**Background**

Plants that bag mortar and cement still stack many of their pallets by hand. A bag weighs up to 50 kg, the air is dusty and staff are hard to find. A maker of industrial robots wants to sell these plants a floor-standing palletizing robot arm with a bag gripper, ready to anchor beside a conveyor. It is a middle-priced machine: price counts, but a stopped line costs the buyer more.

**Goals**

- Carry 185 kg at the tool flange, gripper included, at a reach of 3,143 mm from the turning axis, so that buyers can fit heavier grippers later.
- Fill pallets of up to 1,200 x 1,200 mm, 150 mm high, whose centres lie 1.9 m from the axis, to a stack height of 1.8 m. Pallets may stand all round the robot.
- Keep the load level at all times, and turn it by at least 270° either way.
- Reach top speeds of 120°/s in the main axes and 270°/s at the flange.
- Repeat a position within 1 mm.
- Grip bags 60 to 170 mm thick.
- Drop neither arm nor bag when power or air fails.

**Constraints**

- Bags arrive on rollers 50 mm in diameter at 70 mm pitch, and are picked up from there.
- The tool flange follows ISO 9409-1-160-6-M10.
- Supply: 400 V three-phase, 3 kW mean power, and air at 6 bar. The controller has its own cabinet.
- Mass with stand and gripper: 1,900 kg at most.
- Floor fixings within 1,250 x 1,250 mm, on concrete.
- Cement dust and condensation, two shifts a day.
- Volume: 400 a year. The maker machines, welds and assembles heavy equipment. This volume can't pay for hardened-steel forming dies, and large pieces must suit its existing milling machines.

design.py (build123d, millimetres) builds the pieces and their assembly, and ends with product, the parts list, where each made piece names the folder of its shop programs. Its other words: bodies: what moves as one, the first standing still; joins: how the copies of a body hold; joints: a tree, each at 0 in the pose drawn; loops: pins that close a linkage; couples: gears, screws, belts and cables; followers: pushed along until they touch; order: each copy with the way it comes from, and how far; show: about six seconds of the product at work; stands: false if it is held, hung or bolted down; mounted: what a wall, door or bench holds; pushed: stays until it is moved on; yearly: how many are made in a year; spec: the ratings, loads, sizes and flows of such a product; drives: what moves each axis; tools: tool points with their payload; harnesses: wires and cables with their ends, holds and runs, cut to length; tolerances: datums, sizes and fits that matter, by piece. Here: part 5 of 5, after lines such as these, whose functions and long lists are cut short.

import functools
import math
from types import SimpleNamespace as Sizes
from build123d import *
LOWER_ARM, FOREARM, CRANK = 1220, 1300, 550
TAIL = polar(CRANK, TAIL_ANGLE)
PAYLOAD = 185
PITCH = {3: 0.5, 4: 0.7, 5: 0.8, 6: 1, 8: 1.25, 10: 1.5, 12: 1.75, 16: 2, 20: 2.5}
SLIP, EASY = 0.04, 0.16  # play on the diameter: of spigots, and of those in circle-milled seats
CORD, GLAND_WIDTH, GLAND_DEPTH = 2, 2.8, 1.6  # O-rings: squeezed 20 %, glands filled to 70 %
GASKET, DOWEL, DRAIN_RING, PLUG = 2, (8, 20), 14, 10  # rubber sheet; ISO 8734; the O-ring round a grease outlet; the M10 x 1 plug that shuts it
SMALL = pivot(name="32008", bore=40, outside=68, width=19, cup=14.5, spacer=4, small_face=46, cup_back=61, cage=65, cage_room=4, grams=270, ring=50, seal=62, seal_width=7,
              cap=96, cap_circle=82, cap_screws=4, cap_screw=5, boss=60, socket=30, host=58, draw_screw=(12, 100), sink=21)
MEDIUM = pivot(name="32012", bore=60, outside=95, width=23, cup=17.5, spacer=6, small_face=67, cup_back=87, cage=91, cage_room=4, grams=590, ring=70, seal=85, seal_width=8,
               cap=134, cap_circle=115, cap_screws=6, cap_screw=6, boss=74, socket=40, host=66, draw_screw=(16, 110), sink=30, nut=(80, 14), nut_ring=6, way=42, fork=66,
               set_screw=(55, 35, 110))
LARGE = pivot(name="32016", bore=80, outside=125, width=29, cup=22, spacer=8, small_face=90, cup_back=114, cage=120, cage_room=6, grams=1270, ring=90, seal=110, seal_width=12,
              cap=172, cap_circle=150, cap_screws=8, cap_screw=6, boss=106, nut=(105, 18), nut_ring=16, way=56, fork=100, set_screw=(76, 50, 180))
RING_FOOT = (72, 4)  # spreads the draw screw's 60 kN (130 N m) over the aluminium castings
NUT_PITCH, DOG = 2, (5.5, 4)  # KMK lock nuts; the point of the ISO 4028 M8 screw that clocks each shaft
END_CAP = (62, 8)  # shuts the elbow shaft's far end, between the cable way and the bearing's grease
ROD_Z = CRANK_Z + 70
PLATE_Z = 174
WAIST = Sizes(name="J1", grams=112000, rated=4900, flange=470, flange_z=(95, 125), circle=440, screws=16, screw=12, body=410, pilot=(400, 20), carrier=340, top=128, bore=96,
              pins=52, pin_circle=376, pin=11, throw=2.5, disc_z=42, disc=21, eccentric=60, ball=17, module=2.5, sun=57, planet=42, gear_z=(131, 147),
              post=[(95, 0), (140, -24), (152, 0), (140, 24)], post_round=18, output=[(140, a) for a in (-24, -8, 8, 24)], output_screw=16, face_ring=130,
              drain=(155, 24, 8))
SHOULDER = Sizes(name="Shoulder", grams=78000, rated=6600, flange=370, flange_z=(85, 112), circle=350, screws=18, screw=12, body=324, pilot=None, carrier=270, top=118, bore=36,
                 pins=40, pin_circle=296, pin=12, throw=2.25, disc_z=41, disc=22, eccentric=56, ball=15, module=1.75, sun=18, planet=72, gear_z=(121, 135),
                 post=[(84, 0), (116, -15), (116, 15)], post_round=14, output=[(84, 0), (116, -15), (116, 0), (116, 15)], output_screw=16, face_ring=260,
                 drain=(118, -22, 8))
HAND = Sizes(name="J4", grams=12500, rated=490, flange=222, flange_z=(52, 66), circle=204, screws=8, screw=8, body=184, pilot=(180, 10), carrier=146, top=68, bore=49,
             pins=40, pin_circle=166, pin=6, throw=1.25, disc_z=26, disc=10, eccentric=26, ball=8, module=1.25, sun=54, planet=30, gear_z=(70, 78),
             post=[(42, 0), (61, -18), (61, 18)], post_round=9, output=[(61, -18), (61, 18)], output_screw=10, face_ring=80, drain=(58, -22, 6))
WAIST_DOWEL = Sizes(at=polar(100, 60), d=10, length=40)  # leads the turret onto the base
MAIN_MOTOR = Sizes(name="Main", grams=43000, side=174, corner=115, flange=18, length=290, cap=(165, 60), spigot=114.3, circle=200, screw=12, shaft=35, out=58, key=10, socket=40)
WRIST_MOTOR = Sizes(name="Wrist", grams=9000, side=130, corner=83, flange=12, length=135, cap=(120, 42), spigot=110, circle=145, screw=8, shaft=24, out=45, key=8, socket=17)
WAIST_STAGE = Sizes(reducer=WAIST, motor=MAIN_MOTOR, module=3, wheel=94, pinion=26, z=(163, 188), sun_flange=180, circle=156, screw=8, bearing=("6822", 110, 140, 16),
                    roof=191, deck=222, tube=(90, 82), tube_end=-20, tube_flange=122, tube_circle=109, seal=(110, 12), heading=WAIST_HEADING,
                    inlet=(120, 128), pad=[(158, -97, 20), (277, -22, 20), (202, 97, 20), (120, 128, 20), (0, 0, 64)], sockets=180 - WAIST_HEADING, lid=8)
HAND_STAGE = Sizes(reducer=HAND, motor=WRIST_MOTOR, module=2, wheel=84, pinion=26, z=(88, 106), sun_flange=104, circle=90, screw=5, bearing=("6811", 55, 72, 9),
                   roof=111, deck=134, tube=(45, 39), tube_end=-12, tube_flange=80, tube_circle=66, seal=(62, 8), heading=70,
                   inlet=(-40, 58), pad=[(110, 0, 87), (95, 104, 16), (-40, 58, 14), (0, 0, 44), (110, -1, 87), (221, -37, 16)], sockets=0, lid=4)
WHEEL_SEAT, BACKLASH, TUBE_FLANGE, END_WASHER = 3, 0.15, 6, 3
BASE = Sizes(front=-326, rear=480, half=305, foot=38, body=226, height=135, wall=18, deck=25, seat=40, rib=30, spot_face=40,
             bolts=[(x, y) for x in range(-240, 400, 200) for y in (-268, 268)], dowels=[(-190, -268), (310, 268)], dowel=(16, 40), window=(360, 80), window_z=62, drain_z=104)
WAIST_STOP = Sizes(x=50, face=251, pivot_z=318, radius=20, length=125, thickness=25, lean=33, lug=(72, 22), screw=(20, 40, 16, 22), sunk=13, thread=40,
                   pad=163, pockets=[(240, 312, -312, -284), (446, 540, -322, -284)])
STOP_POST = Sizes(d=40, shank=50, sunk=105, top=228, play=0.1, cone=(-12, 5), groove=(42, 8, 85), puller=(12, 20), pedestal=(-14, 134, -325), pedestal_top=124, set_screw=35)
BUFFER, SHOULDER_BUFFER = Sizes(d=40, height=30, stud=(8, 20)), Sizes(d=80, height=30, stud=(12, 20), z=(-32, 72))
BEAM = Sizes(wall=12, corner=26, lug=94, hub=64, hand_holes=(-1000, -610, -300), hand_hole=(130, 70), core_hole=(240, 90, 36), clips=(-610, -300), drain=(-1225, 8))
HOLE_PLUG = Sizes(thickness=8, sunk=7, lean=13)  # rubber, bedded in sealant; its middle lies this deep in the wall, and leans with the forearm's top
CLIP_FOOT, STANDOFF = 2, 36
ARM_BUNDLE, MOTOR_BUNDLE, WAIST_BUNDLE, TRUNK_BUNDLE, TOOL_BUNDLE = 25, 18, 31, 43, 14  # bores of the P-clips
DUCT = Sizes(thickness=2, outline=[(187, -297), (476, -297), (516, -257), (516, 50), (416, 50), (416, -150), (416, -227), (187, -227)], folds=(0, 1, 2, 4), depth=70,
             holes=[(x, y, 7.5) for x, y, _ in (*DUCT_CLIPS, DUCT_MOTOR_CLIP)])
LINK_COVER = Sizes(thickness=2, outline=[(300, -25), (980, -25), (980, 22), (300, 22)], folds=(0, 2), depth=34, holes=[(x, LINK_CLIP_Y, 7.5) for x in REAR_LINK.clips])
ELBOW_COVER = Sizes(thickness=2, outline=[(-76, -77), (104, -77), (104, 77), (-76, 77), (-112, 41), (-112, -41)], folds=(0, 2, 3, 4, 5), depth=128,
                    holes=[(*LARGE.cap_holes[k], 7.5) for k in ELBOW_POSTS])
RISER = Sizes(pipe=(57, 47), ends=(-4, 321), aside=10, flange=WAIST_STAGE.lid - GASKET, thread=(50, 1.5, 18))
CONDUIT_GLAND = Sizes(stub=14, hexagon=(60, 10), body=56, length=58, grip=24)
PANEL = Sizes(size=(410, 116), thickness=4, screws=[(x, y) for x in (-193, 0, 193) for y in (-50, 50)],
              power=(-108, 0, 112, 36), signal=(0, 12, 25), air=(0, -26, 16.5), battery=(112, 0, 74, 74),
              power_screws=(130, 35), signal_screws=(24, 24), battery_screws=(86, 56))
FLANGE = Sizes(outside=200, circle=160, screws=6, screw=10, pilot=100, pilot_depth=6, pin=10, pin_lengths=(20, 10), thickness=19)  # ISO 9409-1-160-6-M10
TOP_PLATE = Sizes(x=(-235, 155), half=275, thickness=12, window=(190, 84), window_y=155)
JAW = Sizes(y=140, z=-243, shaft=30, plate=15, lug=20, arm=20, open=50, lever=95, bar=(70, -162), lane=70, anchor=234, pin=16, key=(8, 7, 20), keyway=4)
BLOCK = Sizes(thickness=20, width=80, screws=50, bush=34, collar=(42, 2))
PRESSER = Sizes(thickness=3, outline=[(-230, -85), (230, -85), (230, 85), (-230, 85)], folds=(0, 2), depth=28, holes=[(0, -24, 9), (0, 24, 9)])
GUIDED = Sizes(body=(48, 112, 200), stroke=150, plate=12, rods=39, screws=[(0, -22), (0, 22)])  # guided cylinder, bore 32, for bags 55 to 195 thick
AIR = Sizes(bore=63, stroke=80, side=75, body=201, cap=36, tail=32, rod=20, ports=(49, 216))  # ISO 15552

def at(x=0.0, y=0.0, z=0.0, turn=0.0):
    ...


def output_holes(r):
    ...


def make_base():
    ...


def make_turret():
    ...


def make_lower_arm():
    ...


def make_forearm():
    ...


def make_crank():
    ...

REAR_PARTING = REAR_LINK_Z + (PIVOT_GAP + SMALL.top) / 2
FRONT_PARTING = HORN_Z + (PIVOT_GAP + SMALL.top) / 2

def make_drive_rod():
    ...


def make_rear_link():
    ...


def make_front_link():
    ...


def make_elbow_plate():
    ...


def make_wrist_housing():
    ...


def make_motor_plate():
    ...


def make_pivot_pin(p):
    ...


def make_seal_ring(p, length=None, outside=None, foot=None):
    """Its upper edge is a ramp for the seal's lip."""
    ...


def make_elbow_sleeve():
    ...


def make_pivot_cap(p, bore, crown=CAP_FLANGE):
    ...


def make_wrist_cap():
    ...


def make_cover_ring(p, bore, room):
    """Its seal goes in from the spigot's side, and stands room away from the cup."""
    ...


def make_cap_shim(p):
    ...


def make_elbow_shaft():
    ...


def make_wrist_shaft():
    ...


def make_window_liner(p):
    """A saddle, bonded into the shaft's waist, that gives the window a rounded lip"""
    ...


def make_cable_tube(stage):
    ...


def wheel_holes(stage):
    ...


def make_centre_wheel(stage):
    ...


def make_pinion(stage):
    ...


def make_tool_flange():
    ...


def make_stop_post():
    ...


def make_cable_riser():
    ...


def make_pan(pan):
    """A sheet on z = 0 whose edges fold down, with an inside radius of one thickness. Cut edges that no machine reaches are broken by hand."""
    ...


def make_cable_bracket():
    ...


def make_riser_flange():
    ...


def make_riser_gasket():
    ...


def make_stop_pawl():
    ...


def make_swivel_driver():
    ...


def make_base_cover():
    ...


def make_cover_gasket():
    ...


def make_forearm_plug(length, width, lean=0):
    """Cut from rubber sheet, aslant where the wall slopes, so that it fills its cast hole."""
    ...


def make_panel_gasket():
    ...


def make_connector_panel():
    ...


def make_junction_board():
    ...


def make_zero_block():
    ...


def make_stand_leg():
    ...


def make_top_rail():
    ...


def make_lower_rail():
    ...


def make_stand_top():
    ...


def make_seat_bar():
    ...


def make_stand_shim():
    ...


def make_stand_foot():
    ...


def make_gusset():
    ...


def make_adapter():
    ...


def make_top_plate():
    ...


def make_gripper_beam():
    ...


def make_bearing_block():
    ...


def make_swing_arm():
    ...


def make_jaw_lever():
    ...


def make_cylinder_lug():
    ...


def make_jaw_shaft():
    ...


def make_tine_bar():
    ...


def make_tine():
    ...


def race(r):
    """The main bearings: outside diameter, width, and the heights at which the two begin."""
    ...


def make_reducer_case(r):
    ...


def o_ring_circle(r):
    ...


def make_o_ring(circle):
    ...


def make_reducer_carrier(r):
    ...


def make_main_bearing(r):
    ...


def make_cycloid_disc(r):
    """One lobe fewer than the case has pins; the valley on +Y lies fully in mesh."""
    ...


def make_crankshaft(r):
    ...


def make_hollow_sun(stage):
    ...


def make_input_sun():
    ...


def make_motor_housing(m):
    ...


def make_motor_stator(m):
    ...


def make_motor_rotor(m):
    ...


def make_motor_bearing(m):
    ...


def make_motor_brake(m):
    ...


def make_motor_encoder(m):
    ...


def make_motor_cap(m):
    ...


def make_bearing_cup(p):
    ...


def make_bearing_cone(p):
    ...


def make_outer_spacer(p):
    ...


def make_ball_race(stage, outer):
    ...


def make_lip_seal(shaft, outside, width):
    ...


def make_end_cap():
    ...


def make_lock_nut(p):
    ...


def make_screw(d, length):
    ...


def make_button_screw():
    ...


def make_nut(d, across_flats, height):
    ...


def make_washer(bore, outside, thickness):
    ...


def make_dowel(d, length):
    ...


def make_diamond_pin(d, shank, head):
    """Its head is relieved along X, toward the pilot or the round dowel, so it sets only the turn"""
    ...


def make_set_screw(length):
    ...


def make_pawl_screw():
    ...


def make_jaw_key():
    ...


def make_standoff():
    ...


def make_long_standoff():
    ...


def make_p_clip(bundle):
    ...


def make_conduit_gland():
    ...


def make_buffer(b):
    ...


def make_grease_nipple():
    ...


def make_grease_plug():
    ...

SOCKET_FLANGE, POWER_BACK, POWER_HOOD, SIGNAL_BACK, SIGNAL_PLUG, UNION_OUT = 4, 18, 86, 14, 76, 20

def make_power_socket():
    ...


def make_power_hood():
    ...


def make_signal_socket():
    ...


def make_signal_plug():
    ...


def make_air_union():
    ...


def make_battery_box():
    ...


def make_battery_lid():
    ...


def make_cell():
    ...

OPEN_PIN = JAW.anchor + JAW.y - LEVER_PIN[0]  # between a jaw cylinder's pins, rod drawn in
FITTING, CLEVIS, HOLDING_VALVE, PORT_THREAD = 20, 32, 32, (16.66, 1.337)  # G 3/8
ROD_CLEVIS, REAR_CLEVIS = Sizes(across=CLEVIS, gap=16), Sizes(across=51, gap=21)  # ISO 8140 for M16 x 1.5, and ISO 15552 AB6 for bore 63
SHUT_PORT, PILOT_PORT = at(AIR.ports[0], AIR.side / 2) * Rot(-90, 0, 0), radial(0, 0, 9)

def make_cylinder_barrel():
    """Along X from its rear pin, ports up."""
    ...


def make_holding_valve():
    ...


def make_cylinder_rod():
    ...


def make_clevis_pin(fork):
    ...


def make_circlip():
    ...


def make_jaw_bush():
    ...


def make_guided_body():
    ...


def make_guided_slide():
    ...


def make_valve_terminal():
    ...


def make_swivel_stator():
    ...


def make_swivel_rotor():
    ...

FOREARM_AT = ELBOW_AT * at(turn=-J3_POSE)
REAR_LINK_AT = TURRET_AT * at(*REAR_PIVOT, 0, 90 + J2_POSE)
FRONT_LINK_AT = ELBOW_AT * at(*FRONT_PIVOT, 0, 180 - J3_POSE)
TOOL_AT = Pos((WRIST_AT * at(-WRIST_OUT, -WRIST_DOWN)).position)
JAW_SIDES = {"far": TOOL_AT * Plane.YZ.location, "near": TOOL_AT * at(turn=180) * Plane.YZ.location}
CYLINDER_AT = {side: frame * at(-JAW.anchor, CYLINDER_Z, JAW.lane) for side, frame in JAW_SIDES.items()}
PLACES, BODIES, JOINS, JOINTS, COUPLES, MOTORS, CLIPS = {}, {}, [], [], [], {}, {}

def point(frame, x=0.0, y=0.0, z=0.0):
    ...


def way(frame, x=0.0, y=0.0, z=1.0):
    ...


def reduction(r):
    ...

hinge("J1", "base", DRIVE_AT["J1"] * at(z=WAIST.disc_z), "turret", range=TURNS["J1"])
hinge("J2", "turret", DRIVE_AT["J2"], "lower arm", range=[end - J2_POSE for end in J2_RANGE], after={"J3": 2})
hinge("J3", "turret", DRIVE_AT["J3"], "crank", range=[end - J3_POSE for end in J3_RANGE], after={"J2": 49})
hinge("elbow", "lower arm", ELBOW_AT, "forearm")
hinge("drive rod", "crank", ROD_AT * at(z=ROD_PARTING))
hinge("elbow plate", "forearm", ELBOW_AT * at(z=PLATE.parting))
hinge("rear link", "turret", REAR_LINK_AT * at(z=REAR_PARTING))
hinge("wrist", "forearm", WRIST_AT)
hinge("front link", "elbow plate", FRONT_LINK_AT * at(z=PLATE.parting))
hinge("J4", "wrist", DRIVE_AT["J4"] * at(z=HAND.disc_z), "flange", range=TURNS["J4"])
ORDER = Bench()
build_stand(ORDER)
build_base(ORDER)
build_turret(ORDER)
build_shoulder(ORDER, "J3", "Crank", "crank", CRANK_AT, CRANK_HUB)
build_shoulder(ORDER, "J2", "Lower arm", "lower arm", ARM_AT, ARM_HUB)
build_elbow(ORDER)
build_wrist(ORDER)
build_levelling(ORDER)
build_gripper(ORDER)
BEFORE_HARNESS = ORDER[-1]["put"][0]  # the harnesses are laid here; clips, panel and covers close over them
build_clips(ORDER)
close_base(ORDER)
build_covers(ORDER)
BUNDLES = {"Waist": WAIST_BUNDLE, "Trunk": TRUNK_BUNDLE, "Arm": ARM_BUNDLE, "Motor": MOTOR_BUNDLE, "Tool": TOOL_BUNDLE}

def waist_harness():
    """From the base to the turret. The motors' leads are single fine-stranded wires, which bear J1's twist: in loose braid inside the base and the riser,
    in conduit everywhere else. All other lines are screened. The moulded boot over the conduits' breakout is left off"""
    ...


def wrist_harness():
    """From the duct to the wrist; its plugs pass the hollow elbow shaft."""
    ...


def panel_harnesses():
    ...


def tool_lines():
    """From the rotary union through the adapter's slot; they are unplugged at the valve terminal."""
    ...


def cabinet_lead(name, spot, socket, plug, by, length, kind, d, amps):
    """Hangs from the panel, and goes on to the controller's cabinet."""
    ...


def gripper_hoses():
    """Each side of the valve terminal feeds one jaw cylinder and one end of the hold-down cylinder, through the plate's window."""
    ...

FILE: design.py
HARNESSES = [waist_harness(), wrist_harness(), *panel_harnesses(), *tool_lines(), *gripper_hoses(),
             cabinet_lead("Power lead", PANEL.power, "Power socket-1", "Power hood-1", "heavy-duty 24", POWER_HOOD, "10x16+12x0.75 screened cable", 35, 30),  # nine phases and the earth; J4 and the brakes
             cabinet_lead("Signal lead", PANEL.signal, "Signal socket-1", "Signal plug-1", "M23 19", SIGNAL_PLUG, "10x2x0.34 screened cable", 12, 1)]

# ================================================================ the list of pieces
YELLOW, PALE, SLATE, BLACK, RED = "#e6be1e paint", "#a9b6bd paint", "#3c4148 paint", "#18181b paint", "#8c1f2b paint"


def made(material, finish, *names):
    return {name: {"folder": name.lower().replace(" ", "_").replace("-", "_"), "material": material, "finish": finish} for name in names}


def bought(name, finish, grams, *threads, material="steel", **more):
    return {"bought": name, "material": material, "finish": finish, "grams": round(grams, 1), **({"threads": list(threads)} if threads else {}), **more}


def thread(d, z0, z1, x=0, y=0, male=False, pitch=None):
    return {"male": male, "d": d, "pitch": pitch or PITCH[d], "from": [x, y, z0], "to": [x, y, z1]}


CYLINDER_THREAD = {"male": False, "d": PORT_THREAD[0], "pitch": PORT_THREAD[1], "from": point(SHUT_PORT), "to": point(SHUT_PORT, z=-12)}


def reducer_pieces(r, stage=None):
    name = f"cycloidal reducer {r.flange}, RV type, ratio {reduction(r):.4g}, {r.rated} N m, with two angular contact main bearings"
    outputs = [thread(r.output_screw, 0, 2 * r.output_screw + 2, x, y) for x, y in output_holes(r)] if stage else []
    wheel = [thread(stage.screw, stage.z[0] + WHEEL_SEAT, r.gear_z[1] + 2, x, y) for x, y in wheel_holes(stage)] if stage else []
    return {f"{r.name} reducer case": bought(name, BLACK, 0.24 * r.grams), f"{r.name} reducer carrier": bought(name, "steel", 0.48 * r.grams, *outputs),
            f"{r.name} main bearing": bought(name, "steel", 0.02 * r.grams), f"{r.name} cycloid disc": bought(name, "blackened steel", 0.08 * r.grams),
            f"{r.name} crankshaft": bought(name, "steel", 0.022 * r.grams), f"{r.name} sun": bought(name, "steel", 0.015 * r.grams, *wheel),
            **{f"{r.name} {part}": bought(name, "black rubber", grams, material="rubber NBR") for part, grams in (("reducer seal", 40), ("reducer O-ring", 4), ("carrier O-ring", 2), *[("drain O-ring", 0.2)] * bool(stage))}}


def motor_pieces(m, name):
    shares = {"housing": (BLACK, "aluminium", 0.21), "stator": ("copper", "steel", 0.34), "brake": ("zinc steel", "steel", 0.15),
              "encoder": ("green plastic", "aluminium", 0.012), "cap": ("#c8323e plastic", "PBT-GF30", 0.006)}
    return {**{f"{m.name} motor {part}": bought(name, finish, share * m.grams, material=material) for part, (finish, material, share) in shares.items()},
            f"{m.name} motor bearing": bought(name, "steel", 5 * m.shaft),
            f"{m.name} motor rotor": bought(name, "steel", 0.27 * m.grams, thread(8, -m.out, 24 - m.out)),
            f"{m.name} motor O-ring": bought(name, "black rubber", 2, material="rubber NBR")}


def seal_piece(shaft, outside, width):
    return bought(f"rotary shaft seal {shaft} x {outside} x {width}, type A, nbr", "black rubber", outside * width / 16, material="rubber NBR")


def pivot_pieces(p):
    name = f"taper roller bearing {p.name}, {p.bore} x {p.outside} x {p.width}, single or matched back to back"
    spacers = f"spacer ring of a matched pair {p.name} DB"
    return {f"Bearing {p.name} outer spacer": bought(spacers, "steel", 0.09 * p.grams), f"Bearing {p.name} inner spacer": bought(spacers, "steel", 0.055 * p.grams),
            f"Bearing {p.name} outer ring": bought(name, "steel", 0.35 * p.grams), f"Bearing {p.name} inner ring": bought(name, "steel", 0.65 * p.grams),
            f"Pivot seal {p.ring}": seal_piece(p.ring, p.seal, p.seal_width)}


def stage_pieces(stage, grams):
    joint, name = stage.reducer.name, "ball bearing {}, {} x {} x {}".format(*stage.bearing)
    return {f"{joint} wheel bearing inner ring": bought(name, "steel", grams / 2), f"{joint} wheel bearing outer ring": bought(name, "steel", grams / 2),
            f"{joint} tube seal": seal_piece(stage.tube[0], *stage.seal),
            f"{joint} tube O-ring": bought(f"O-ring {stage.tube[0]} x {CORD}, nbr", "black rubber", 1, material="rubber NBR"),
            f"{joint} pinion washer": bought(f"shaft end washer 8.4 x {stage.motor.shaft + 10} x {END_WASHER}", "blackened steel", stage.motor.shaft - 4)}


def copies(piece, part):
    return [place * part for place in PLACES[piece]]


if __name__ == "__main__":
    assembly = Compound(children=[
        *copies("Stand foot", make_stand_foot()),  # Stand foot
        *copies("Stand leg", make_stand_leg()),  # Stand leg
        *copies("Gusset", make_gusset()),  # Gusset
        *copies("Lower rail", make_lower_rail()),  # Lower rail
        *copies("Top rail", make_top_rail()),  # Top rail
        *copies("Stand top", make_stand_top()),  # Stand top
        *copies("Seat bar", make_seat_bar()),  # Seat bar
        *copies("Stand shim", make_stand_shim()),  # Stand shim
        *copies("Base", make_base()),  # Base
        *copies("Zero block", make_zero_block()),  # Zero block
        *copies("Stop post", make_stop_post()),  # Stop post
        *copies("Stop pawl", make_stop_pawl()),  # Stop pawl
        *copies("Base cover", make_base_cover()),  # Base cover
        *copies("Cover gasket", make_cover_gasket()),  # Cover gasket
        *copies("Panel gasket", make_panel_gasket()),  # Panel gasket
        *copies("Connector panel", make_connector_panel()),  # Connector panel
        *copies("Junction board", make_junction_board()),  # Junction board
        *copies("Turret", make_turret()),  # Turret
        *copies("Motor plate", make_motor_plate()),  # Motor plate
        *copies("Crank", make_crank()),  # Crank
        *copies("Lower arm", make_lower_arm()),  # Lower arm
        *copies("Drive rod", make_drive_rod()),  # Drive rod
        *copies("Forearm", make_forearm()),  # Forearm
        *copies("Elbow plate", make_elbow_plate()),  # Elbow plate
        *copies("Rear link", make_rear_link()),  # Rear link
        *copies("Front link", make_front_link()),  # Front link
        *copies("Wrist housing", make_wrist_housing()),  # Wrist housing
        *copies("Elbow shaft", make_elbow_shaft()),  # Elbow shaft
        *copies("Wrist shaft", make_wrist_shaft()),  # Wrist shaft
        *copies("Elbow sleeve", make_elbow_sleeve()),  # Elbow sleeve
        *copies("Elbow nut ring", make_seal_ring(LARGE, LARGE.nut_ring)),  # Elbow nut ring
        *copies("Wrist nut ring", make_seal_ring(MEDIUM, MEDIUM.nut_ring, MEDIUM.small_face)),  # Wrist nut ring
        *copies("Elbow window liner", make_window_liner(LARGE)),  # Elbow window liner
        *copies("Seal ring 40", make_seal_ring(SMALL, foot=RING_FOOT)),  # Seal ring 40
        *copies("Pivot cap 96", make_pivot_cap(SMALL, SMALL.cage)),  # Pivot cap 96
        *copies("Pivot pin 40", make_pivot_pin(SMALL)),  # Pivot pin 40
        *copies("Seal ring 60", make_seal_ring(MEDIUM)),  # Seal ring 60
        *copies("Pivot cap 134", make_pivot_cap(MEDIUM, MEDIUM.cage)),  # Pivot cap 134
        *copies("Wrist cap", make_wrist_cap()),  # Wrist cap
        *copies("Pivot pin 60", make_pivot_pin(MEDIUM)),  # Pivot pin 60
        *copies("Cap shim 134", make_cap_shim(MEDIUM)),  # Cap shim 134
        *copies("Seal ring 80", make_seal_ring(LARGE)),  # Seal ring 80
        *copies("Pivot cap 172", make_pivot_cap(LARGE, LARGE.cup_back)),  # Pivot cap 172
        *copies("Cover ring 172", make_cover_ring(LARGE, LARGE.cup_back, LARGE.cage_room)),  # Cover ring 172
        *copies("Plate cover ring", make_cover_ring(LARGE, LARGE.cage, LARGE.width - LARGE.cup)),  # Plate cover ring
        *copies("Cap shim 172", make_cap_shim(LARGE)),  # Cap shim 172
        *copies("J1 centre wheel", make_centre_wheel(WAIST_STAGE)),  # J1 centre wheel
        *copies("J1 pinion", make_pinion(WAIST_STAGE)),  # J1 pinion
        *copies("J1 cable tube", make_cable_tube(WAIST_STAGE)),  # J1 cable tube
        *copies("J4 centre wheel", make_centre_wheel(HAND_STAGE)),  # J4 centre wheel
        *copies("J4 pinion", make_pinion(HAND_STAGE)),  # J4 pinion
        *copies("J4 cable tube", make_cable_tube(HAND_STAGE)),  # J4 cable tube
        *copies("Tool flange", make_tool_flange()),  # Tool flange
        *copies("Union driver", make_swivel_driver()),  # Union driver
        *copies("Cable bracket", make_cable_bracket()),  # Cable bracket
        *copies("Cable riser", make_cable_riser()),  # Cable riser
        *copies("Riser flange", make_riser_flange()),  # Riser flange
        *copies("Riser gasket", make_riser_gasket()),  # Riser gasket
        *copies("Hand hole plug", make_forearm_plug(*BEAM.hand_hole, HOLE_PLUG.lean)),  # Hand hole plug
        *copies("Core hole plug", make_forearm_plug(*BEAM.core_hole[1:])),  # Core hole plug
        *copies("Cable duct", make_pan(DUCT)),  # Cable duct
        *copies("Link cover", make_pan(LINK_COVER)),  # Link cover
        *copies("Elbow cover", make_pan(ELBOW_COVER)),  # Elbow cover
        *copies("Gripper adapter", make_adapter()),  # Gripper adapter
        *copies("Gripper plate", make_top_plate()),  # Gripper plate
        *copies("Gripper beam", make_gripper_beam()),  # Gripper beam
        *copies("Bearing block", make_bearing_block()),  # Bearing block
        *copies("Swing arm", make_swing_arm()),  # Swing arm
        *copies("Jaw lever", make_jaw_lever()),  # Jaw lever
        *copies("Cylinder lug", make_cylinder_lug()),  # Cylinder lug
        *copies("Jaw shaft", make_jaw_shaft()),  # Jaw shaft
        *copies("Tine bar", make_tine_bar()),  # Tine bar
        *copies("Tine", make_tine()),  # Tine
        *copies("Hold-down plate", make_pan(PRESSER)),  # Hold-down plate
        *copies("J1 reducer case", make_reducer_case(WAIST)),  # J1 reducer case
        *copies("J1 reducer carrier", make_reducer_carrier(WAIST)),  # J1 reducer carrier
        *copies("J1 main bearing", make_main_bearing(WAIST)),  # J1 main bearing
        *copies("J1 cycloid disc", make_cycloid_disc(WAIST)),  # J1 cycloid disc
        *copies("J1 crankshaft", make_crankshaft(WAIST)),  # J1 crankshaft
        *copies("J1 sun", make_hollow_sun(WAIST_STAGE)),  # J1 sun
        *copies("J1 reducer seal", make_lip_seal(WAIST.carrier - EASY, race(WAIST)[0], 6)),  # J1 reducer seal
        *copies("J1 reducer O-ring", make_o_ring(o_ring_circle(WAIST))),  # J1 reducer O-ring
        *copies("J1 carrier O-ring", make_o_ring(WAIST.face_ring)),  # J1 carrier O-ring
        *copies("J1 drain O-ring", make_o_ring(DRAIN_RING)),  # J1 drain O-ring

        *copies("Shoulder reducer case", make_reducer_case(SHOULDER)),  # Shoulder reducer case
        *copies("Shoulder reducer carrier", make_reducer_carrier(SHOULDER)),  # Shoulder reducer carrier
        *copies("Shoulder main bearing", make_main_bearing(SHOULDER)),  # Shoulder main bearing
        *copies("Shoulder cycloid disc", make_cycloid_disc(SHOULDER)),  # Shoulder cycloid disc
        *copies("Shoulder crankshaft", make_crankshaft(SHOULDER)),  # Shoulder crankshaft
        *copies("Shoulder sun", make_input_sun()),  # Shoulder sun
        *copies("Shoulder reducer seal", make_lip_seal(SHOULDER.carrier - EASY, race(SHOULDER)[0], 6)),  # Shoulder reducer seal
        *copies("Shoulder reducer O-ring", make_o_ring(o_ring_circle(SHOULDER))),  # Shoulder reducer O-ring
        *copies("Shoulder carrier O-ring", make_o_ring(SHOULDER.face_ring)),  # Shoulder carrier O-ring
        *copies("J4 reducer case", make_reducer_case(HAND)),  # J4 reducer case
        *copies("J4 reducer carrier", make_reducer_carrier(HAND)),  # J4 reducer carrier
        *copies("J4 main bearing", make_main_bearing(HAND)),  # J4 main bearing
        *copies("J4 cycloid disc", make_cycloid_disc(HAND)),  # J4 cycloid disc
        *copies("J4 crankshaft", make_crankshaft(HAND)),  # J4 crankshaft
        *copies("J4 sun", make_hollow_sun(HAND_STAGE)),  # J4 sun
        *copies("J4 reducer seal", make_lip_seal(HAND.carrier - EASY, race(HAND)[0], 6)),  # J4 reducer seal
        *copies("J4 reducer O-ring", make_o_ring(o_ring_circle(HAND))),  # J4 reducer O-ring
        *copies("J4 carrier O-ring", make_o_ring(HAND.face_ring)),  # J4 carrier O-ring
        *copies("J4 drain O-ring", make_o_ring(DRAIN_RING)),  # J4 drain O-ring
        *copies("Main motor housing", make_motor_housing(MAIN_MOTOR)),  # Main motor housing
        *copies("Main motor stator", make_motor_stator(MAIN_MOTOR)),  # Main motor stator
        *copies("Main motor rotor", make_motor_rotor(MAIN_MOTOR)),  # Main motor rotor
        *copies("Main motor bearing", make_motor_bearing(MAIN_MOTOR)),  # Main motor bearing
        *copies("Main motor brake", make_motor_brake(MAIN_MOTOR)),  # Main motor brake
        *copies("Main motor encoder", make_motor_encoder(MAIN_MOTOR)),  # Main motor encoder
        *copies("Main motor cap", make_motor_cap(MAIN_MOTOR)),  # Main motor cap
        *copies("Main motor O-ring", make_o_ring(MAIN_MOTOR.spigot + 8)),  # Main motor O-ring
        *copies("Wrist motor housing", make_motor_housing(WRIST_MOTOR)),  # Wrist motor housing
        *copies("Wrist motor stator", make_motor_stator(WRIST_MOTOR)),  # Wrist motor stator
        *copies("Wrist motor rotor", make_motor_rotor(WRIST_MOTOR)),  # Wrist motor rotor
        *copies("Wrist motor bearing", make_motor_bearing(WRIST_MOTOR)),  # Wrist motor bearing
        *copies("Wrist motor brake", make_motor_brake(WRIST_MOTOR)),  # Wrist motor brake
        *copies("Wrist motor encoder", make_motor_encoder(WRIST_MOTOR)),  # Wrist motor encoder
        *copies("Wrist motor cap", make_motor_cap(WRIST_MOTOR)),  # Wrist motor cap
        *copies("Wrist motor O-ring", make_o_ring(WRIST_MOTOR.spigot + 8)),  # Wrist motor O-ring
        *copies("J1 wheel bearing inner ring", make_ball_race(WAIST_STAGE, outer=False)),  # J1 wheel bearing inner ring
        *copies("J1 wheel bearing outer ring", make_ball_race(WAIST_STAGE, outer=True)),  # J1 wheel bearing outer ring
        *copies("J1 tube seal", make_lip_seal(WAIST_STAGE.tube[0] - EASY, *WAIST_STAGE.seal)),  # J1 tube seal
        *copies("J1 tube O-ring", make_o_ring(WAIST_STAGE.tube[0] + CORD)),  # J1 tube O-ring
        *copies("J1 pinion washer", make_washer(8.4, WAIST_STAGE.motor.shaft + 10, END_WASHER)),  # J1 pinion washer
        *copies("J4 wheel bearing inner ring", make_ball_race(HAND_STAGE, outer=False)),  # J4 wheel bearing inner ring
        *copies("J4 wheel bearing outer ring", make_ball_race(HAND_STAGE, outer=True)),  # J4 wheel bearing outer ring
        *copies("J4 tube seal", make_lip_seal(HAND_STAGE.tube[0] - EASY, *HAND_STAGE.seal)),  # J4 tube seal
        *copies("J4 tube O-ring", make_o_ring(HAND_STAGE.tube[0] + CORD)),  # J4 tube O-ring
        *copies("J4 pinion washer", make_washer(8.4, HAND_STAGE.motor.shaft + 10, END_WASHER)),  # J4 pinion washer
        *copies("Bearing 32008 outer ring", make_bearing_cup(SMALL)),  # Bearing 32008 outer ring
        *copies("Bearing 32008 inner ring", make_bearing_cone(SMALL)),  # Bearing 32008 inner ring
        *copies("Bearing 32008 outer spacer", make_outer_spacer(SMALL)),  # Bearing 32008 outer spacer
        *copies("Bearing 32008 inner spacer", make_washer(SMALL.bore + 0.1, SMALL.small_face, SMALL.spacer)),  # Bearing 32008 inner spacer
        *copies("Pivot seal 50", make_lip_seal(SMALL.ring, SMALL.seal, SMALL.seal_width)),  # Pivot seal 50
        *copies("Bearing 32012 outer ring", make_bearing_cup(MEDIUM)),  # Bearing 32012 outer ring
        *copies("Bearing 32012 inner ring", make_bearing_cone(MEDIUM)),  # Bearing 32012 inner ring
        *copies("Bearing 32012 outer spacer", make_outer_spacer(MEDIUM)),  # Bearing 32012 outer spacer
        *copies("Bearing 32012 inner spacer", make_washer(MEDIUM.bore + 0.1, MEDIUM.small_face, MEDIUM.spacer)),  # Bearing 32012 inner spacer
        *copies("Pivot seal 70", make_lip_seal(MEDIUM.ring, MEDIUM.seal, MEDIUM.seal_width)),  # Pivot seal 70
        *copies("Bearing 32016 outer ring", make_bearing_cup(LARGE)),  # Bearing 32016 outer ring
        *copies("Bearing 32016 inner ring", make_bearing_cone(LARGE)),  # Bearing 32016 inner ring
        *copies("Bearing 32016 outer spacer", make_outer_spacer(LARGE)),  # Bearing 32016 outer spacer
        *copies("Bearing 32016 inner spacer", make_washer(LARGE.bore + 0.1, LARGE.small_face, LARGE.spacer)),  # Bearing 32016 inner spacer
        *copies("Pivot seal 90", make_lip_seal(LARGE.ring, LARGE.seal, LARGE.seal_width)),  # Pivot seal 90
        *copies("Elbow lock nut", make_lock_nut(LARGE)),  # Elbow lock nut
        *copies("Elbow shaft seal cap", make_end_cap()),  # Elbow shaft seal cap
        *copies("Wrist lock nut", make_lock_nut(MEDIUM)),  # Wrist lock nut
        *copies("Waist clip", make_p_clip(WAIST_BUNDLE)),  # Waist clip
        *copies("Trunk clip", make_p_clip(TRUNK_BUNDLE)),  # Trunk clip
        *copies("Conduit gland", make_conduit_gland()),  # Conduit gland
        *copies("Arm clip", make_p_clip(ARM_BUNDLE)),  # Arm clip
        *copies("Motor clip", make_p_clip(MOTOR_BUNDLE)),  # Motor clip
        *copies("Tool clip", make_p_clip(TOOL_BUNDLE)),  # Tool clip
        *copies("Buffer", make_buffer(BUFFER)),  # Buffer
        *copies("Shoulder buffer", make_buffer(SHOULDER_BUFFER)),  # Shoulder buffer
        *copies("Grease nipple", make_grease_nipple()),  # Grease nipple
        *copies("Grease plug", make_grease_plug()),  # Grease plug
        *copies("Standoff", make_standoff()),  # Standoff
        *copies("Long standoff", make_long_standoff()),  # Long standoff
        *copies("Power socket", make_power_socket()),  # Power socket
        *copies("Power hood", make_power_hood()),  # Power hood
        *copies("Signal socket", make_signal_socket()),  # Signal socket
        *copies("Signal plug", make_signal_plug()),  # Signal plug
        *copies("Air union", make_air_union()),  # Air union
        *copies("Battery box", make_battery_box()),  # Battery box
        *copies("Battery lid", make_battery_lid()),  # Battery lid
        *copies("Clevis pin", make_clevis_pin(ROD_CLEVIS)),  # Clevis pin
        *copies("Rear clevis pin", make_clevis_pin(REAR_CLEVIS)),  # Rear clevis pin
        *copies("Circlip", make_circlip()),  # Circlip
        *copies("Jaw bush", make_jaw_bush()),  # Jaw bush
        *copies("Valve terminal", make_valve_terminal()),  # Valve terminal
        *copies("Holding valve", make_holding_valve()),  # Holding valve
        *copies("Rotary union stator", make_swivel_stator()),  # Rotary union stator
        *copies("Rotary union rotor", make_swivel_rotor()),  # Rotary union rotor
        *copies("Battery cell", make_cell()),  # Battery cell
        *copies("Union nut", make_nut(16, 19, 4)),  # Union nut
        *copies("Earth screw", make_screw(6, 10)),  # Earth screw
        *copies("Jaw cylinder barrel", make_cylinder_barrel()),  # Jaw cylinder barrel
        *copies("Jaw cylinder rod", make_cylinder_rod()),  # Jaw cylinder rod
        *copies("Hold-down cylinder body", make_guided_body()),  # Hold-down cylinder body
        *copies("Hold-down cylinder slide", make_guided_slide()),  # Hold-down cylinder slide
        *copies("Hold-down screw, thread lock", make_button_screw()),  # Hold-down screw, thread lock
        *copies("Jaw key", make_jaw_key()),  # Jaw key
        *copies("Dowel", make_dowel(*DOWEL)),  # Dowel
        *copies("Waist dowel", make_dowel(WAIST_DOWEL.d, WAIST_DOWEL.length)),  # Waist dowel
        *copies("Base dowel", make_dowel(*BASE.dowel)),  # Base dowel
        *copies("Base diamond pin", make_diamond_pin(BASE.dowel[0], BASE.dowel[1] / 2, BASE.dowel[1] / 2)),  # Base diamond pin
        *copies("Gripper diamond pin", make_diamond_pin(DOWEL[0], TOP_PLATE.thickness, DOWEL[1] - TOP_PLATE.thickness)),  # Gripper diamond pin
        *copies("Flange dowel", make_diamond_pin(FLANGE.pin, *FLANGE.pin_lengths)),  # Flange dowel
        *copies("Pawl screw, thread lock", make_pawl_screw()),  # Pawl screw, thread lock
        *copies("Elbow set screw, thread lock", make_set_screw(LARGE.set_screw[1])),  # Elbow set screw, thread lock
        *copies("Wrist set screw, thread lock", make_set_screw(MEDIUM.set_screw[1])),  # Wrist set screw, thread lock
        *copies("Post set screw, thread lock", make_set_screw(STOP_POST.set_screw)),  # Post set screw, thread lock
        *copies("Screw M3x8", make_screw(3, 8)),  # Screw M3x8
        *copies("Screw M4x8", make_screw(4, 8)),  # Screw M4x8
        *copies("Screw M4x16", make_screw(4, 16)),  # Screw M4x16
        *copies("Screw M5x16, thread lock", make_screw(5, 16)),  # Screw M5x16, thread lock
        *copies("Screw M5x20, thread lock", make_screw(5, 20)),  # Screw M5x20, thread lock
        *copies("Screw M5x35, thread lock", make_screw(5, 35)),  # Screw M5x35, thread lock
        *copies("Screw M5x60, thread lock", make_screw(5, 60)),  # Screw M5x60, thread lock
        *copies("Screw M6x12, thread lock", make_screw(6, 12)),  # Screw M6x12, thread lock
        *copies("Screw M6x16, thread lock", make_screw(6, 16)),  # Screw M6x16, thread lock
        *copies("Screw M6x20, thread lock", make_screw(6, 20)),  # Screw M6x20, thread lock
        *copies("Screw M8x25, thread lock", make_screw(8, 25)),  # Screw M8x25, thread lock
        *copies("Screw M8x30, thread lock", make_screw(8, 30)),  # Screw M8x30, thread lock
        *copies("Screw M8x35, thread lock", make_screw(8, 35)),  # Screw M8x35, thread lock
        *copies("Screw M8x45, thread lock", make_screw(8, 45)),  # Screw M8x45, thread lock
        *copies("Screw M8x70, thread lock", make_screw(8, 70)),  # Screw M8x70, thread lock
        *copies("Screw M10x25, thread lock", make_screw(10, 25)),  # Screw M10x25, thread lock
        *copies("Screw M10x60, thread lock", make_screw(10, 60)),  # Screw M10x60, thread lock
        *copies("Screw M12x35, thread lock", make_screw(12, 35)),  # Screw M12x35, thread lock
        *copies("Screw M12x50, thread lock", make_screw(12, 50)),  # Screw M12x50, thread lock
        *copies("Screw M12x70, thread lock", make_screw(12, 70)),  # Screw M12x70, thread lock
        *copies("Screw M12x100, thread lock", make_screw(12, 100)),  # Screw M12x100, thread lock
        *copies("Screw M16x45, thread lock", make_screw(16, 45)),  # Screw M16x45, thread lock
        *copies("Screw M16x70, thread lock", make_screw(16, 70)),  # Screw M16x70, thread lock
        *copies("Screw M16x110, thread lock", make_screw(16, 110)),  # Screw M16x110, thread lock
        *copies("Screw M16x130, thread lock", make_screw(16, 130)),  # Screw M16x130, thread lock
        *copies("Screw M20x60, thread lock", make_screw(20, 60)),  # Screw M20x60, thread lock
    ])

product = {
    "name": "Four-axis palletizing robot arm with bag gripper",
    "yearly": 400,
    "pieces": {
        **made("mild steel S235", PALE, "Stand foot", "Stand leg", "Gusset", "Lower rail", "Top rail", "Seat bar", "Stand top"),
        **made("cast iron", SLATE, "Base"),
        **made("mild steel S235", BLACK, "Zero block", "Cylinder lug", "Cable riser", "Riser flange", "Cable bracket"),
        **made("steel DC01", SLATE, "Connector panel", "Base cover"),
        **made("rubber NBR", "black rubber", "Cover gasket", "Panel gasket", "Riser gasket", "Hand hole plug", "Core hole plug"),
        **made("PA12", "black plastic", "Elbow window liner"),
        **made("FR4", "green plastic", "Junction board"),
        **made("ductile iron", YELLOW, "Turret", "Crank", "Lower arm", "Drive rod", "Rear link", "Front link"),
        **made("cast iron", YELLOW, "Motor plate"),
        # The grade is A356-T6: the foundry solution treats, quenches and ages these castings before any cut
        **made("aluminium A356", YELLOW, "Forearm", "Elbow plate", "Wrist housing"),
        **made("alloy steel 42CrMo4", "blackened steel", "Elbow shaft", "Wrist shaft", "Pivot pin 40", "Pivot pin 60", "Stop pawl", "Tine"),
        **made("structural steel S355", "blackened steel", "Jaw shaft", "Jaw lever", "Stop post"),
        **made("steel C45", "blackened steel", "Elbow sleeve", "Elbow nut ring", "Wrist nut ring", "Seal ring 40", "Seal ring 60", "Seal ring 80", "J1 cable tube", "J4 cable tube", "Tool flange"),
        **made("aluminium 6061-T6", BLACK, "Pivot cap 96", "Pivot cap 134", "Wrist cap", "Pivot cap 172", "Cover ring 172", "Plate cover ring",
               "Gripper adapter", "Bearing block"),
        **made("stainless steel 304", "stainless steel", "Cap shim 134", "Cap shim 172", "Stand shim", "Union driver", "Hold-down plate"),
        **made("case-hardening steel 16MnCr5", "steel", "J1 centre wheel", "J1 pinion", "J4 centre wheel", "J4 pinion"),
        **made("steel DC01", YELLOW, "Cable duct", "Link cover", "Elbow cover"),
        **made("aluminium 6061-T6", SLATE, "Gripper plate"),
        **made("aluminium 6063-T6", "aluminium", "Gripper beam"),
        **made("mild steel S235", RED, "Swing arm"),
        **made("aluminium 6061-T6", "aluminium", "Tine bar"),
        **reducer_pieces(WAIST, WAIST_STAGE), **reducer_pieces(SHOULDER), **reducer_pieces(HAND, HAND_STAGE),
        **motor_pieces(MAIN_MOTOR, "AC servo motor 174, 400 V, 9 kW, 48 N m at 30 A, 120 N m peak, 4000 rpm, with safety-rated absolute encoder and 24 V spring brake 70 N m"),
        **motor_pieces(WRIST_MOTOR, "AC servo motor 130, 400 V, 1.4 kW, 8 N m, 4000 rpm, with absolute encoder and 24 V spring brake 8 N m"),
        **stage_pieces(WAIST_STAGE, 500), **stage_pieces(HAND_STAGE, 83), **pivot_pieces(SMALL), **pivot_pieces(MEDIUM), **pivot_pieces(LARGE),
        **{name: {"bought": name.split(",")[0].replace("Screw", "ISO4762"), "finish": "blackened steel"} for name in PLACES if name.startswith("Screw")},
        "Earth screw": {"bought": "ISO4762 M6x10"},
        "Hold-down screw, thread lock": {"bought": "ISO7380 M8x12"},
        "Flange dowel": bought("diamond locating pin 10 x 30, hardened, shank m6, head g6", "steel", 16),
        "Gripper diamond pin": bought("diamond locating pin 8 x 20, hardened, shank m6, head g6", "steel", 7),
        "Base diamond pin": bought("diamond locating pin 16 x 40, hardened, shank m6, head g6", "steel", 54),
        **{name: bought(f"hardened dowel pin {d} m6 x {length}, steel, ISO 8734", "steel", 0.0062 * d * d * length)
           for name, (d, length) in (("Dowel", DOWEL), ("Waist dowel", (WAIST_DOWEL.d, WAIST_DOWEL.length)), ("Base dowel", BASE.dowel))},
        "Jaw key": bought("parallel key DIN6885 B 8 x 7 x 20, steel C45", "steel", 8.8),
        "Pawl screw, thread lock": bought("shoulder screw ISO 7379 20 x 40, M16, class 12.9", "blackened steel", 200, thread(WAIST_STOP.screw[2], 0, -WAIST_STOP.screw[3], male=True)),
        **{f"{name} set screw, thread lock": bought(f"dog point set screw ISO 4028 M8 x {length}", "blackened steel", 0.3 * length, thread(8, 0, DOG[1] - length, male=True))
           for name, length in (("Elbow", LARGE.set_screw[1]), ("Wrist", MEDIUM.set_screw[1]), ("Post", STOP_POST.set_screw))},
        "Elbow lock nut": bought("bearing nut KMK 16, M80 x 2, 105 x 18, with locking insert and grub screw", "blackened steel", 450, thread(LARGE.bore, 0, LARGE.nut[1], pitch=NUT_PITCH)),
        "Elbow shaft seal cap": bought("sealing end cap {} x {}, nbr on a steel cup".format(*END_CAP), "black rubber", 28, material="rubber NBR"),
        "Wrist lock nut": bought("bearing nut KMK 12, M60 x 2, 80 x 14, with locking insert and grub screw", "blackened steel", 200, thread(MEDIUM.bore, 0, MEDIUM.nut[1], pitch=NUT_PITCH)),
        **{f"{name} clip": bought(f"cushioned harness clamp, bore {bore}, steel band 15, for M6", BLACK, 0.6 * bore + 3) for name, bore in BUNDLES.items()},
        **{name: bought(f"stop buffer {b.d} x {b.height}, solid polyurethane 92 Shore A on a steel plate, stud M{b.stud[0]}", "black rubber", grams,
                        thread(b.stud[0], 0, -b.stud[1], male=True), material="rubber PU") for name, b, grams in (("Buffer", BUFFER, 70), ("Shoulder buffer", SHOULDER_BUFFER, 300))},
        "Conduit gland": bought("conduit gland M50 x 1.5 with strain relief and sealing ring, IP66, for corrugated conduit of bore 32", "black plastic", 95,
                                thread(RISER.thread[0], 0, -CONDUIT_GLAND.stub, male=True, pitch=RISER.thread[1]), material="PA66"),
        "Grease nipple": bought("cone-head lubricator DIN 71412 with M6 thread", "zinc steel", 3, thread(6, 0, -5.5, male=True)),
        "Grease plug": bought("socket set screw DIN 913 M10 x 1 x 8, with sealing coat on its thread", "zinc steel", 4, thread(PLUG, -1, -9, male=True, pitch=1)),
        "Standoff": bought("hexagon standoff M6 x 36, male and female, with locking patch", "zinc steel", 24, thread(6, 0, -10, male=True), thread(6, STANDOFF, STANDOFF - 14)),
        "Long standoff": bought("hexagon standoff M6 x 130, male and female, with locking patch", "zinc steel", 54, thread(6, 0, -20, male=True), thread(6, ELBOW_COVER.depth + 2, ELBOW_COVER.depth - 12)),
        **{name: bought("heavy-duty modular connector size 24B, 690 V, 10 poles of 70 A for 6 to 16 mm2, 12 of 16 A, and earth, with hood", SLATE, 420, material="aluminium") for name in ("Power socket", "Power hood")},
        **{name: bought("circular connector M23, 19 poles, flange socket and plug", SLATE, 70, material="brass") for name in ("Signal socket", "Signal plug")},
        "Battery box": bought("panel battery holder for 4 x LR20, with spring contacts and M4 insert", "black plastic", 110, thread(4, SOCKET_FLANGE, SOCKET_FLANGE - 10), material="ABS"),
        "Battery lid": bought("lid of the battery holder, with bridging contacts", "black plastic", 36, material="ABS"),
        "Battery cell": bought("alkaline cell LR20, 1.5 V", "copper", 140),
        "Air union": bought("push-in bulkhead union, 8 mm tube, M16 x 1", "nickel", 38, thread(16, 0, -UNION_OUT, male=True, pitch=1), material="brass"),
        "Union nut": bought("bulkhead nut M16 x 1", "nickel", 4, thread(16, 0, 4, pitch=1), material="brass"),
        **{f"Jaw cylinder {part}": bought("ISO air cylinder 63 x 80, 1870 N at 6 bar, with end cushions, clevises and a push-in tee", finish, grams, *threads, material=material)
           for part, finish, grams, material, *threads in (("barrel", "anodised aluminium", 2050, "aluminium", CYLINDER_THREAD), ("rod", "chrome", 1100, "steel"))},
        **{f"Hold-down cylinder {part}": bought("guided air cylinder 32 x 150, 483 N at 6 bar, with push-in fittings", finish, grams, *threads, material="aluminium")
           for part, finish, grams, threads in (("body", SLATE, 2200, [thread(8, 0, -16, x, y) for x, y in GUIDED.screws]),
                                                ("slide", "chrome", 1350, [thread(8, -GUIDED.body[2] - 6 - GUIDED.plate, -GUIDED.body[2] - 6, x, y) for x, y, _ in PRESSER.holes]))},
        "Valve terminal": bought("pneumatic valve terminal, two 5/2 double solenoid valves, 24 V DC 1 W, with inlet check valve, exhaust throttles and pressure switch",
                                 "black plastic", 750, material="aluminium"),
        "Holding valve": bought("pilot-operated check valve G 3/8, with push-in fittings", "nickel", 60, thread(PORT_THREAD[0], 0, -9, male=True, pitch=PORT_THREAD[1]), material="brass"),
        **{f"Rotary union {part}": bought("rotary union with slip rings, 38 across: one air way of 6, 10 bar, and 12 rings of 2 A", finish, grams, material="aluminium")
           for part, finish, grams in (("stator", BLACK, 260), ("rotor", "steel", 330))},
        "Clevis pin": bought("clevis pin 16 x 37 with groove", "zinc steel", 70),
        "Rear clevis pin": bought("clevis pin 16 x 56 with groove", "zinc steel", 100),
        "Circlip": bought("shaft circlip DIN 471 16 x 1", "blackened steel", 1, material="spring steel", flexible=True),
        "Jaw bush": bought(f"flanged bush {JAW.shaft} x {BLOCK.bush} x 22, PTFE-lined bronze", "bronze", 45, material="bronze"),
    },
    "bodies": BODIES,
    "joins": JOINS,
    "joints": JOINTS,
    "couples": COUPLES,
    "followers": [{"joint": "stop pawl", "between": ["Stop pawl-1", "Stop post-1"], "pushed": True}],
    "loops": [{"between": list(bodies), "at": point(frame), "axis": way(frame)} for *bodies, frame in (
        ("drive rod", "forearm", FOREARM_AT * at(*TAIL, ROD_Z + MEDIUM.middle)),
        ("rear link", "elbow plate", REAR_LINK_AT * at(LOWER_ARM, 0, REAR_PARTING)),
        ("front link", "wrist", FRONT_LINK_AT * at(FOREARM, 0, FRONT_PARTING)),
        *[(f"{side} piston", f"{side} jaw", frame * at(OPEN_PIN)) for side, frame in CYLINDER_AT.items()])],
    # rated: the motor's torque times the ratio at 85 % efficiency, or the reducer's rating if that is less.
    # With 185 kg on the flange and the lower arm level J2 bears 5350 N m, 82 % of its drive's and its reducer's rating.
    # The main motors keep their rated torque up to 1800 rpm (67 degrees a second on J2); the speed is the top speed, which the controller lowers with the load.
    "drives": [{"joint": "J1", "by": MOTORS["J1"].by, "rated": WAIST.rated, "peak": 2.5 * WAIST.rated, "speed": 140, "brake": True},
               *[{"joint": axis, "by": MOTORS[axis].by, "rated": 6550, "peak": 16400, "speed": 140, "brake": True} for axis in ("J2", "J3")],
               {"joint": "J4", "by": MOTORS["J4"].by, "rated": HAND.rated, "peak": 2.5 * HAND.rated, "speed": 305, "brake": True},
               *[{"joint": f"{side} grip", "by": [f"Jaw cylinder barrel-{k}", f"Jaw cylinder rod-{k}"], "rated": 1680, "peak": 1870, "speed": 200} for k, side in enumerate(JAW_SIDES, 1)],
               {"joint": "hold-down", "by": ["Hold-down cylinder body-1", "Hold-down cylinder slide-1"], "rated": 360, "peak": 483, "speed": 300}],
    "tools": [{"on": "Tool flange-1", "at": point(TOOL_AT), "payload_kg": PAYLOAD}],  # at the flange: the gripper, made for 50 kg bags, is part of it
    "tolerances": {"Lower arm": {"features": [{"at": [LOWER_ARM, LARGE.outside / 2, side * (LARGE.fork + LARGE.middle - 5)], "size": "JS7"} for side in (1, -1)]},
                   "Elbow plate": {"features": [{"at": [0, LARGE.outside / 2, PLATE_Z + LARGE.middle], "size": "JS7"}]},
                   "Tool flange": {"features": [{"at": [0, FLANGE.pilot / 2, FLANGE.pilot_depth / 2], "size": "H7"}]},
                   "Gripper adapter": {"features": [{"at": [0, FLANGE.pilot / 2, FLANGE.pilot_depth / 2], "size": "h8"}]}},
    "harnesses": HARNESSES,
    "order": ORDER,
    "stands": False,
    "mounted": [f"Stand foot-{k}" for k in range(1, 5)],
    "show": [{"move": {"J2": 22, "J3": -38}, "seconds": 1},
             {"move": {"near grip": AIR.stroke, "far grip": AIR.stroke, "hold-down": 80}, "seconds": 0.5},
             {"move": {"J1": 45, "J2": 5, "J3": 10, "J4": 40}, "seconds": 1},
             {"move": {"J1": 100, "J2": 48, "J3": -22, "J4": 80}, "seconds": 1.3},
             {"move": {"near grip": 0, "far grip": 0, "hold-down": 0}, "seconds": 0.5},
             {"move": {"J1": 50, "J2": -26, "J3": 25, "J4": 30}, "seconds": 1.2},
             {"move": {"J1": 0, "J2": 0, "J3": 0, "J4": 0}, "seconds": 0.9}],
    "spec": {"grams": 1705000, "watts": 3000},
}
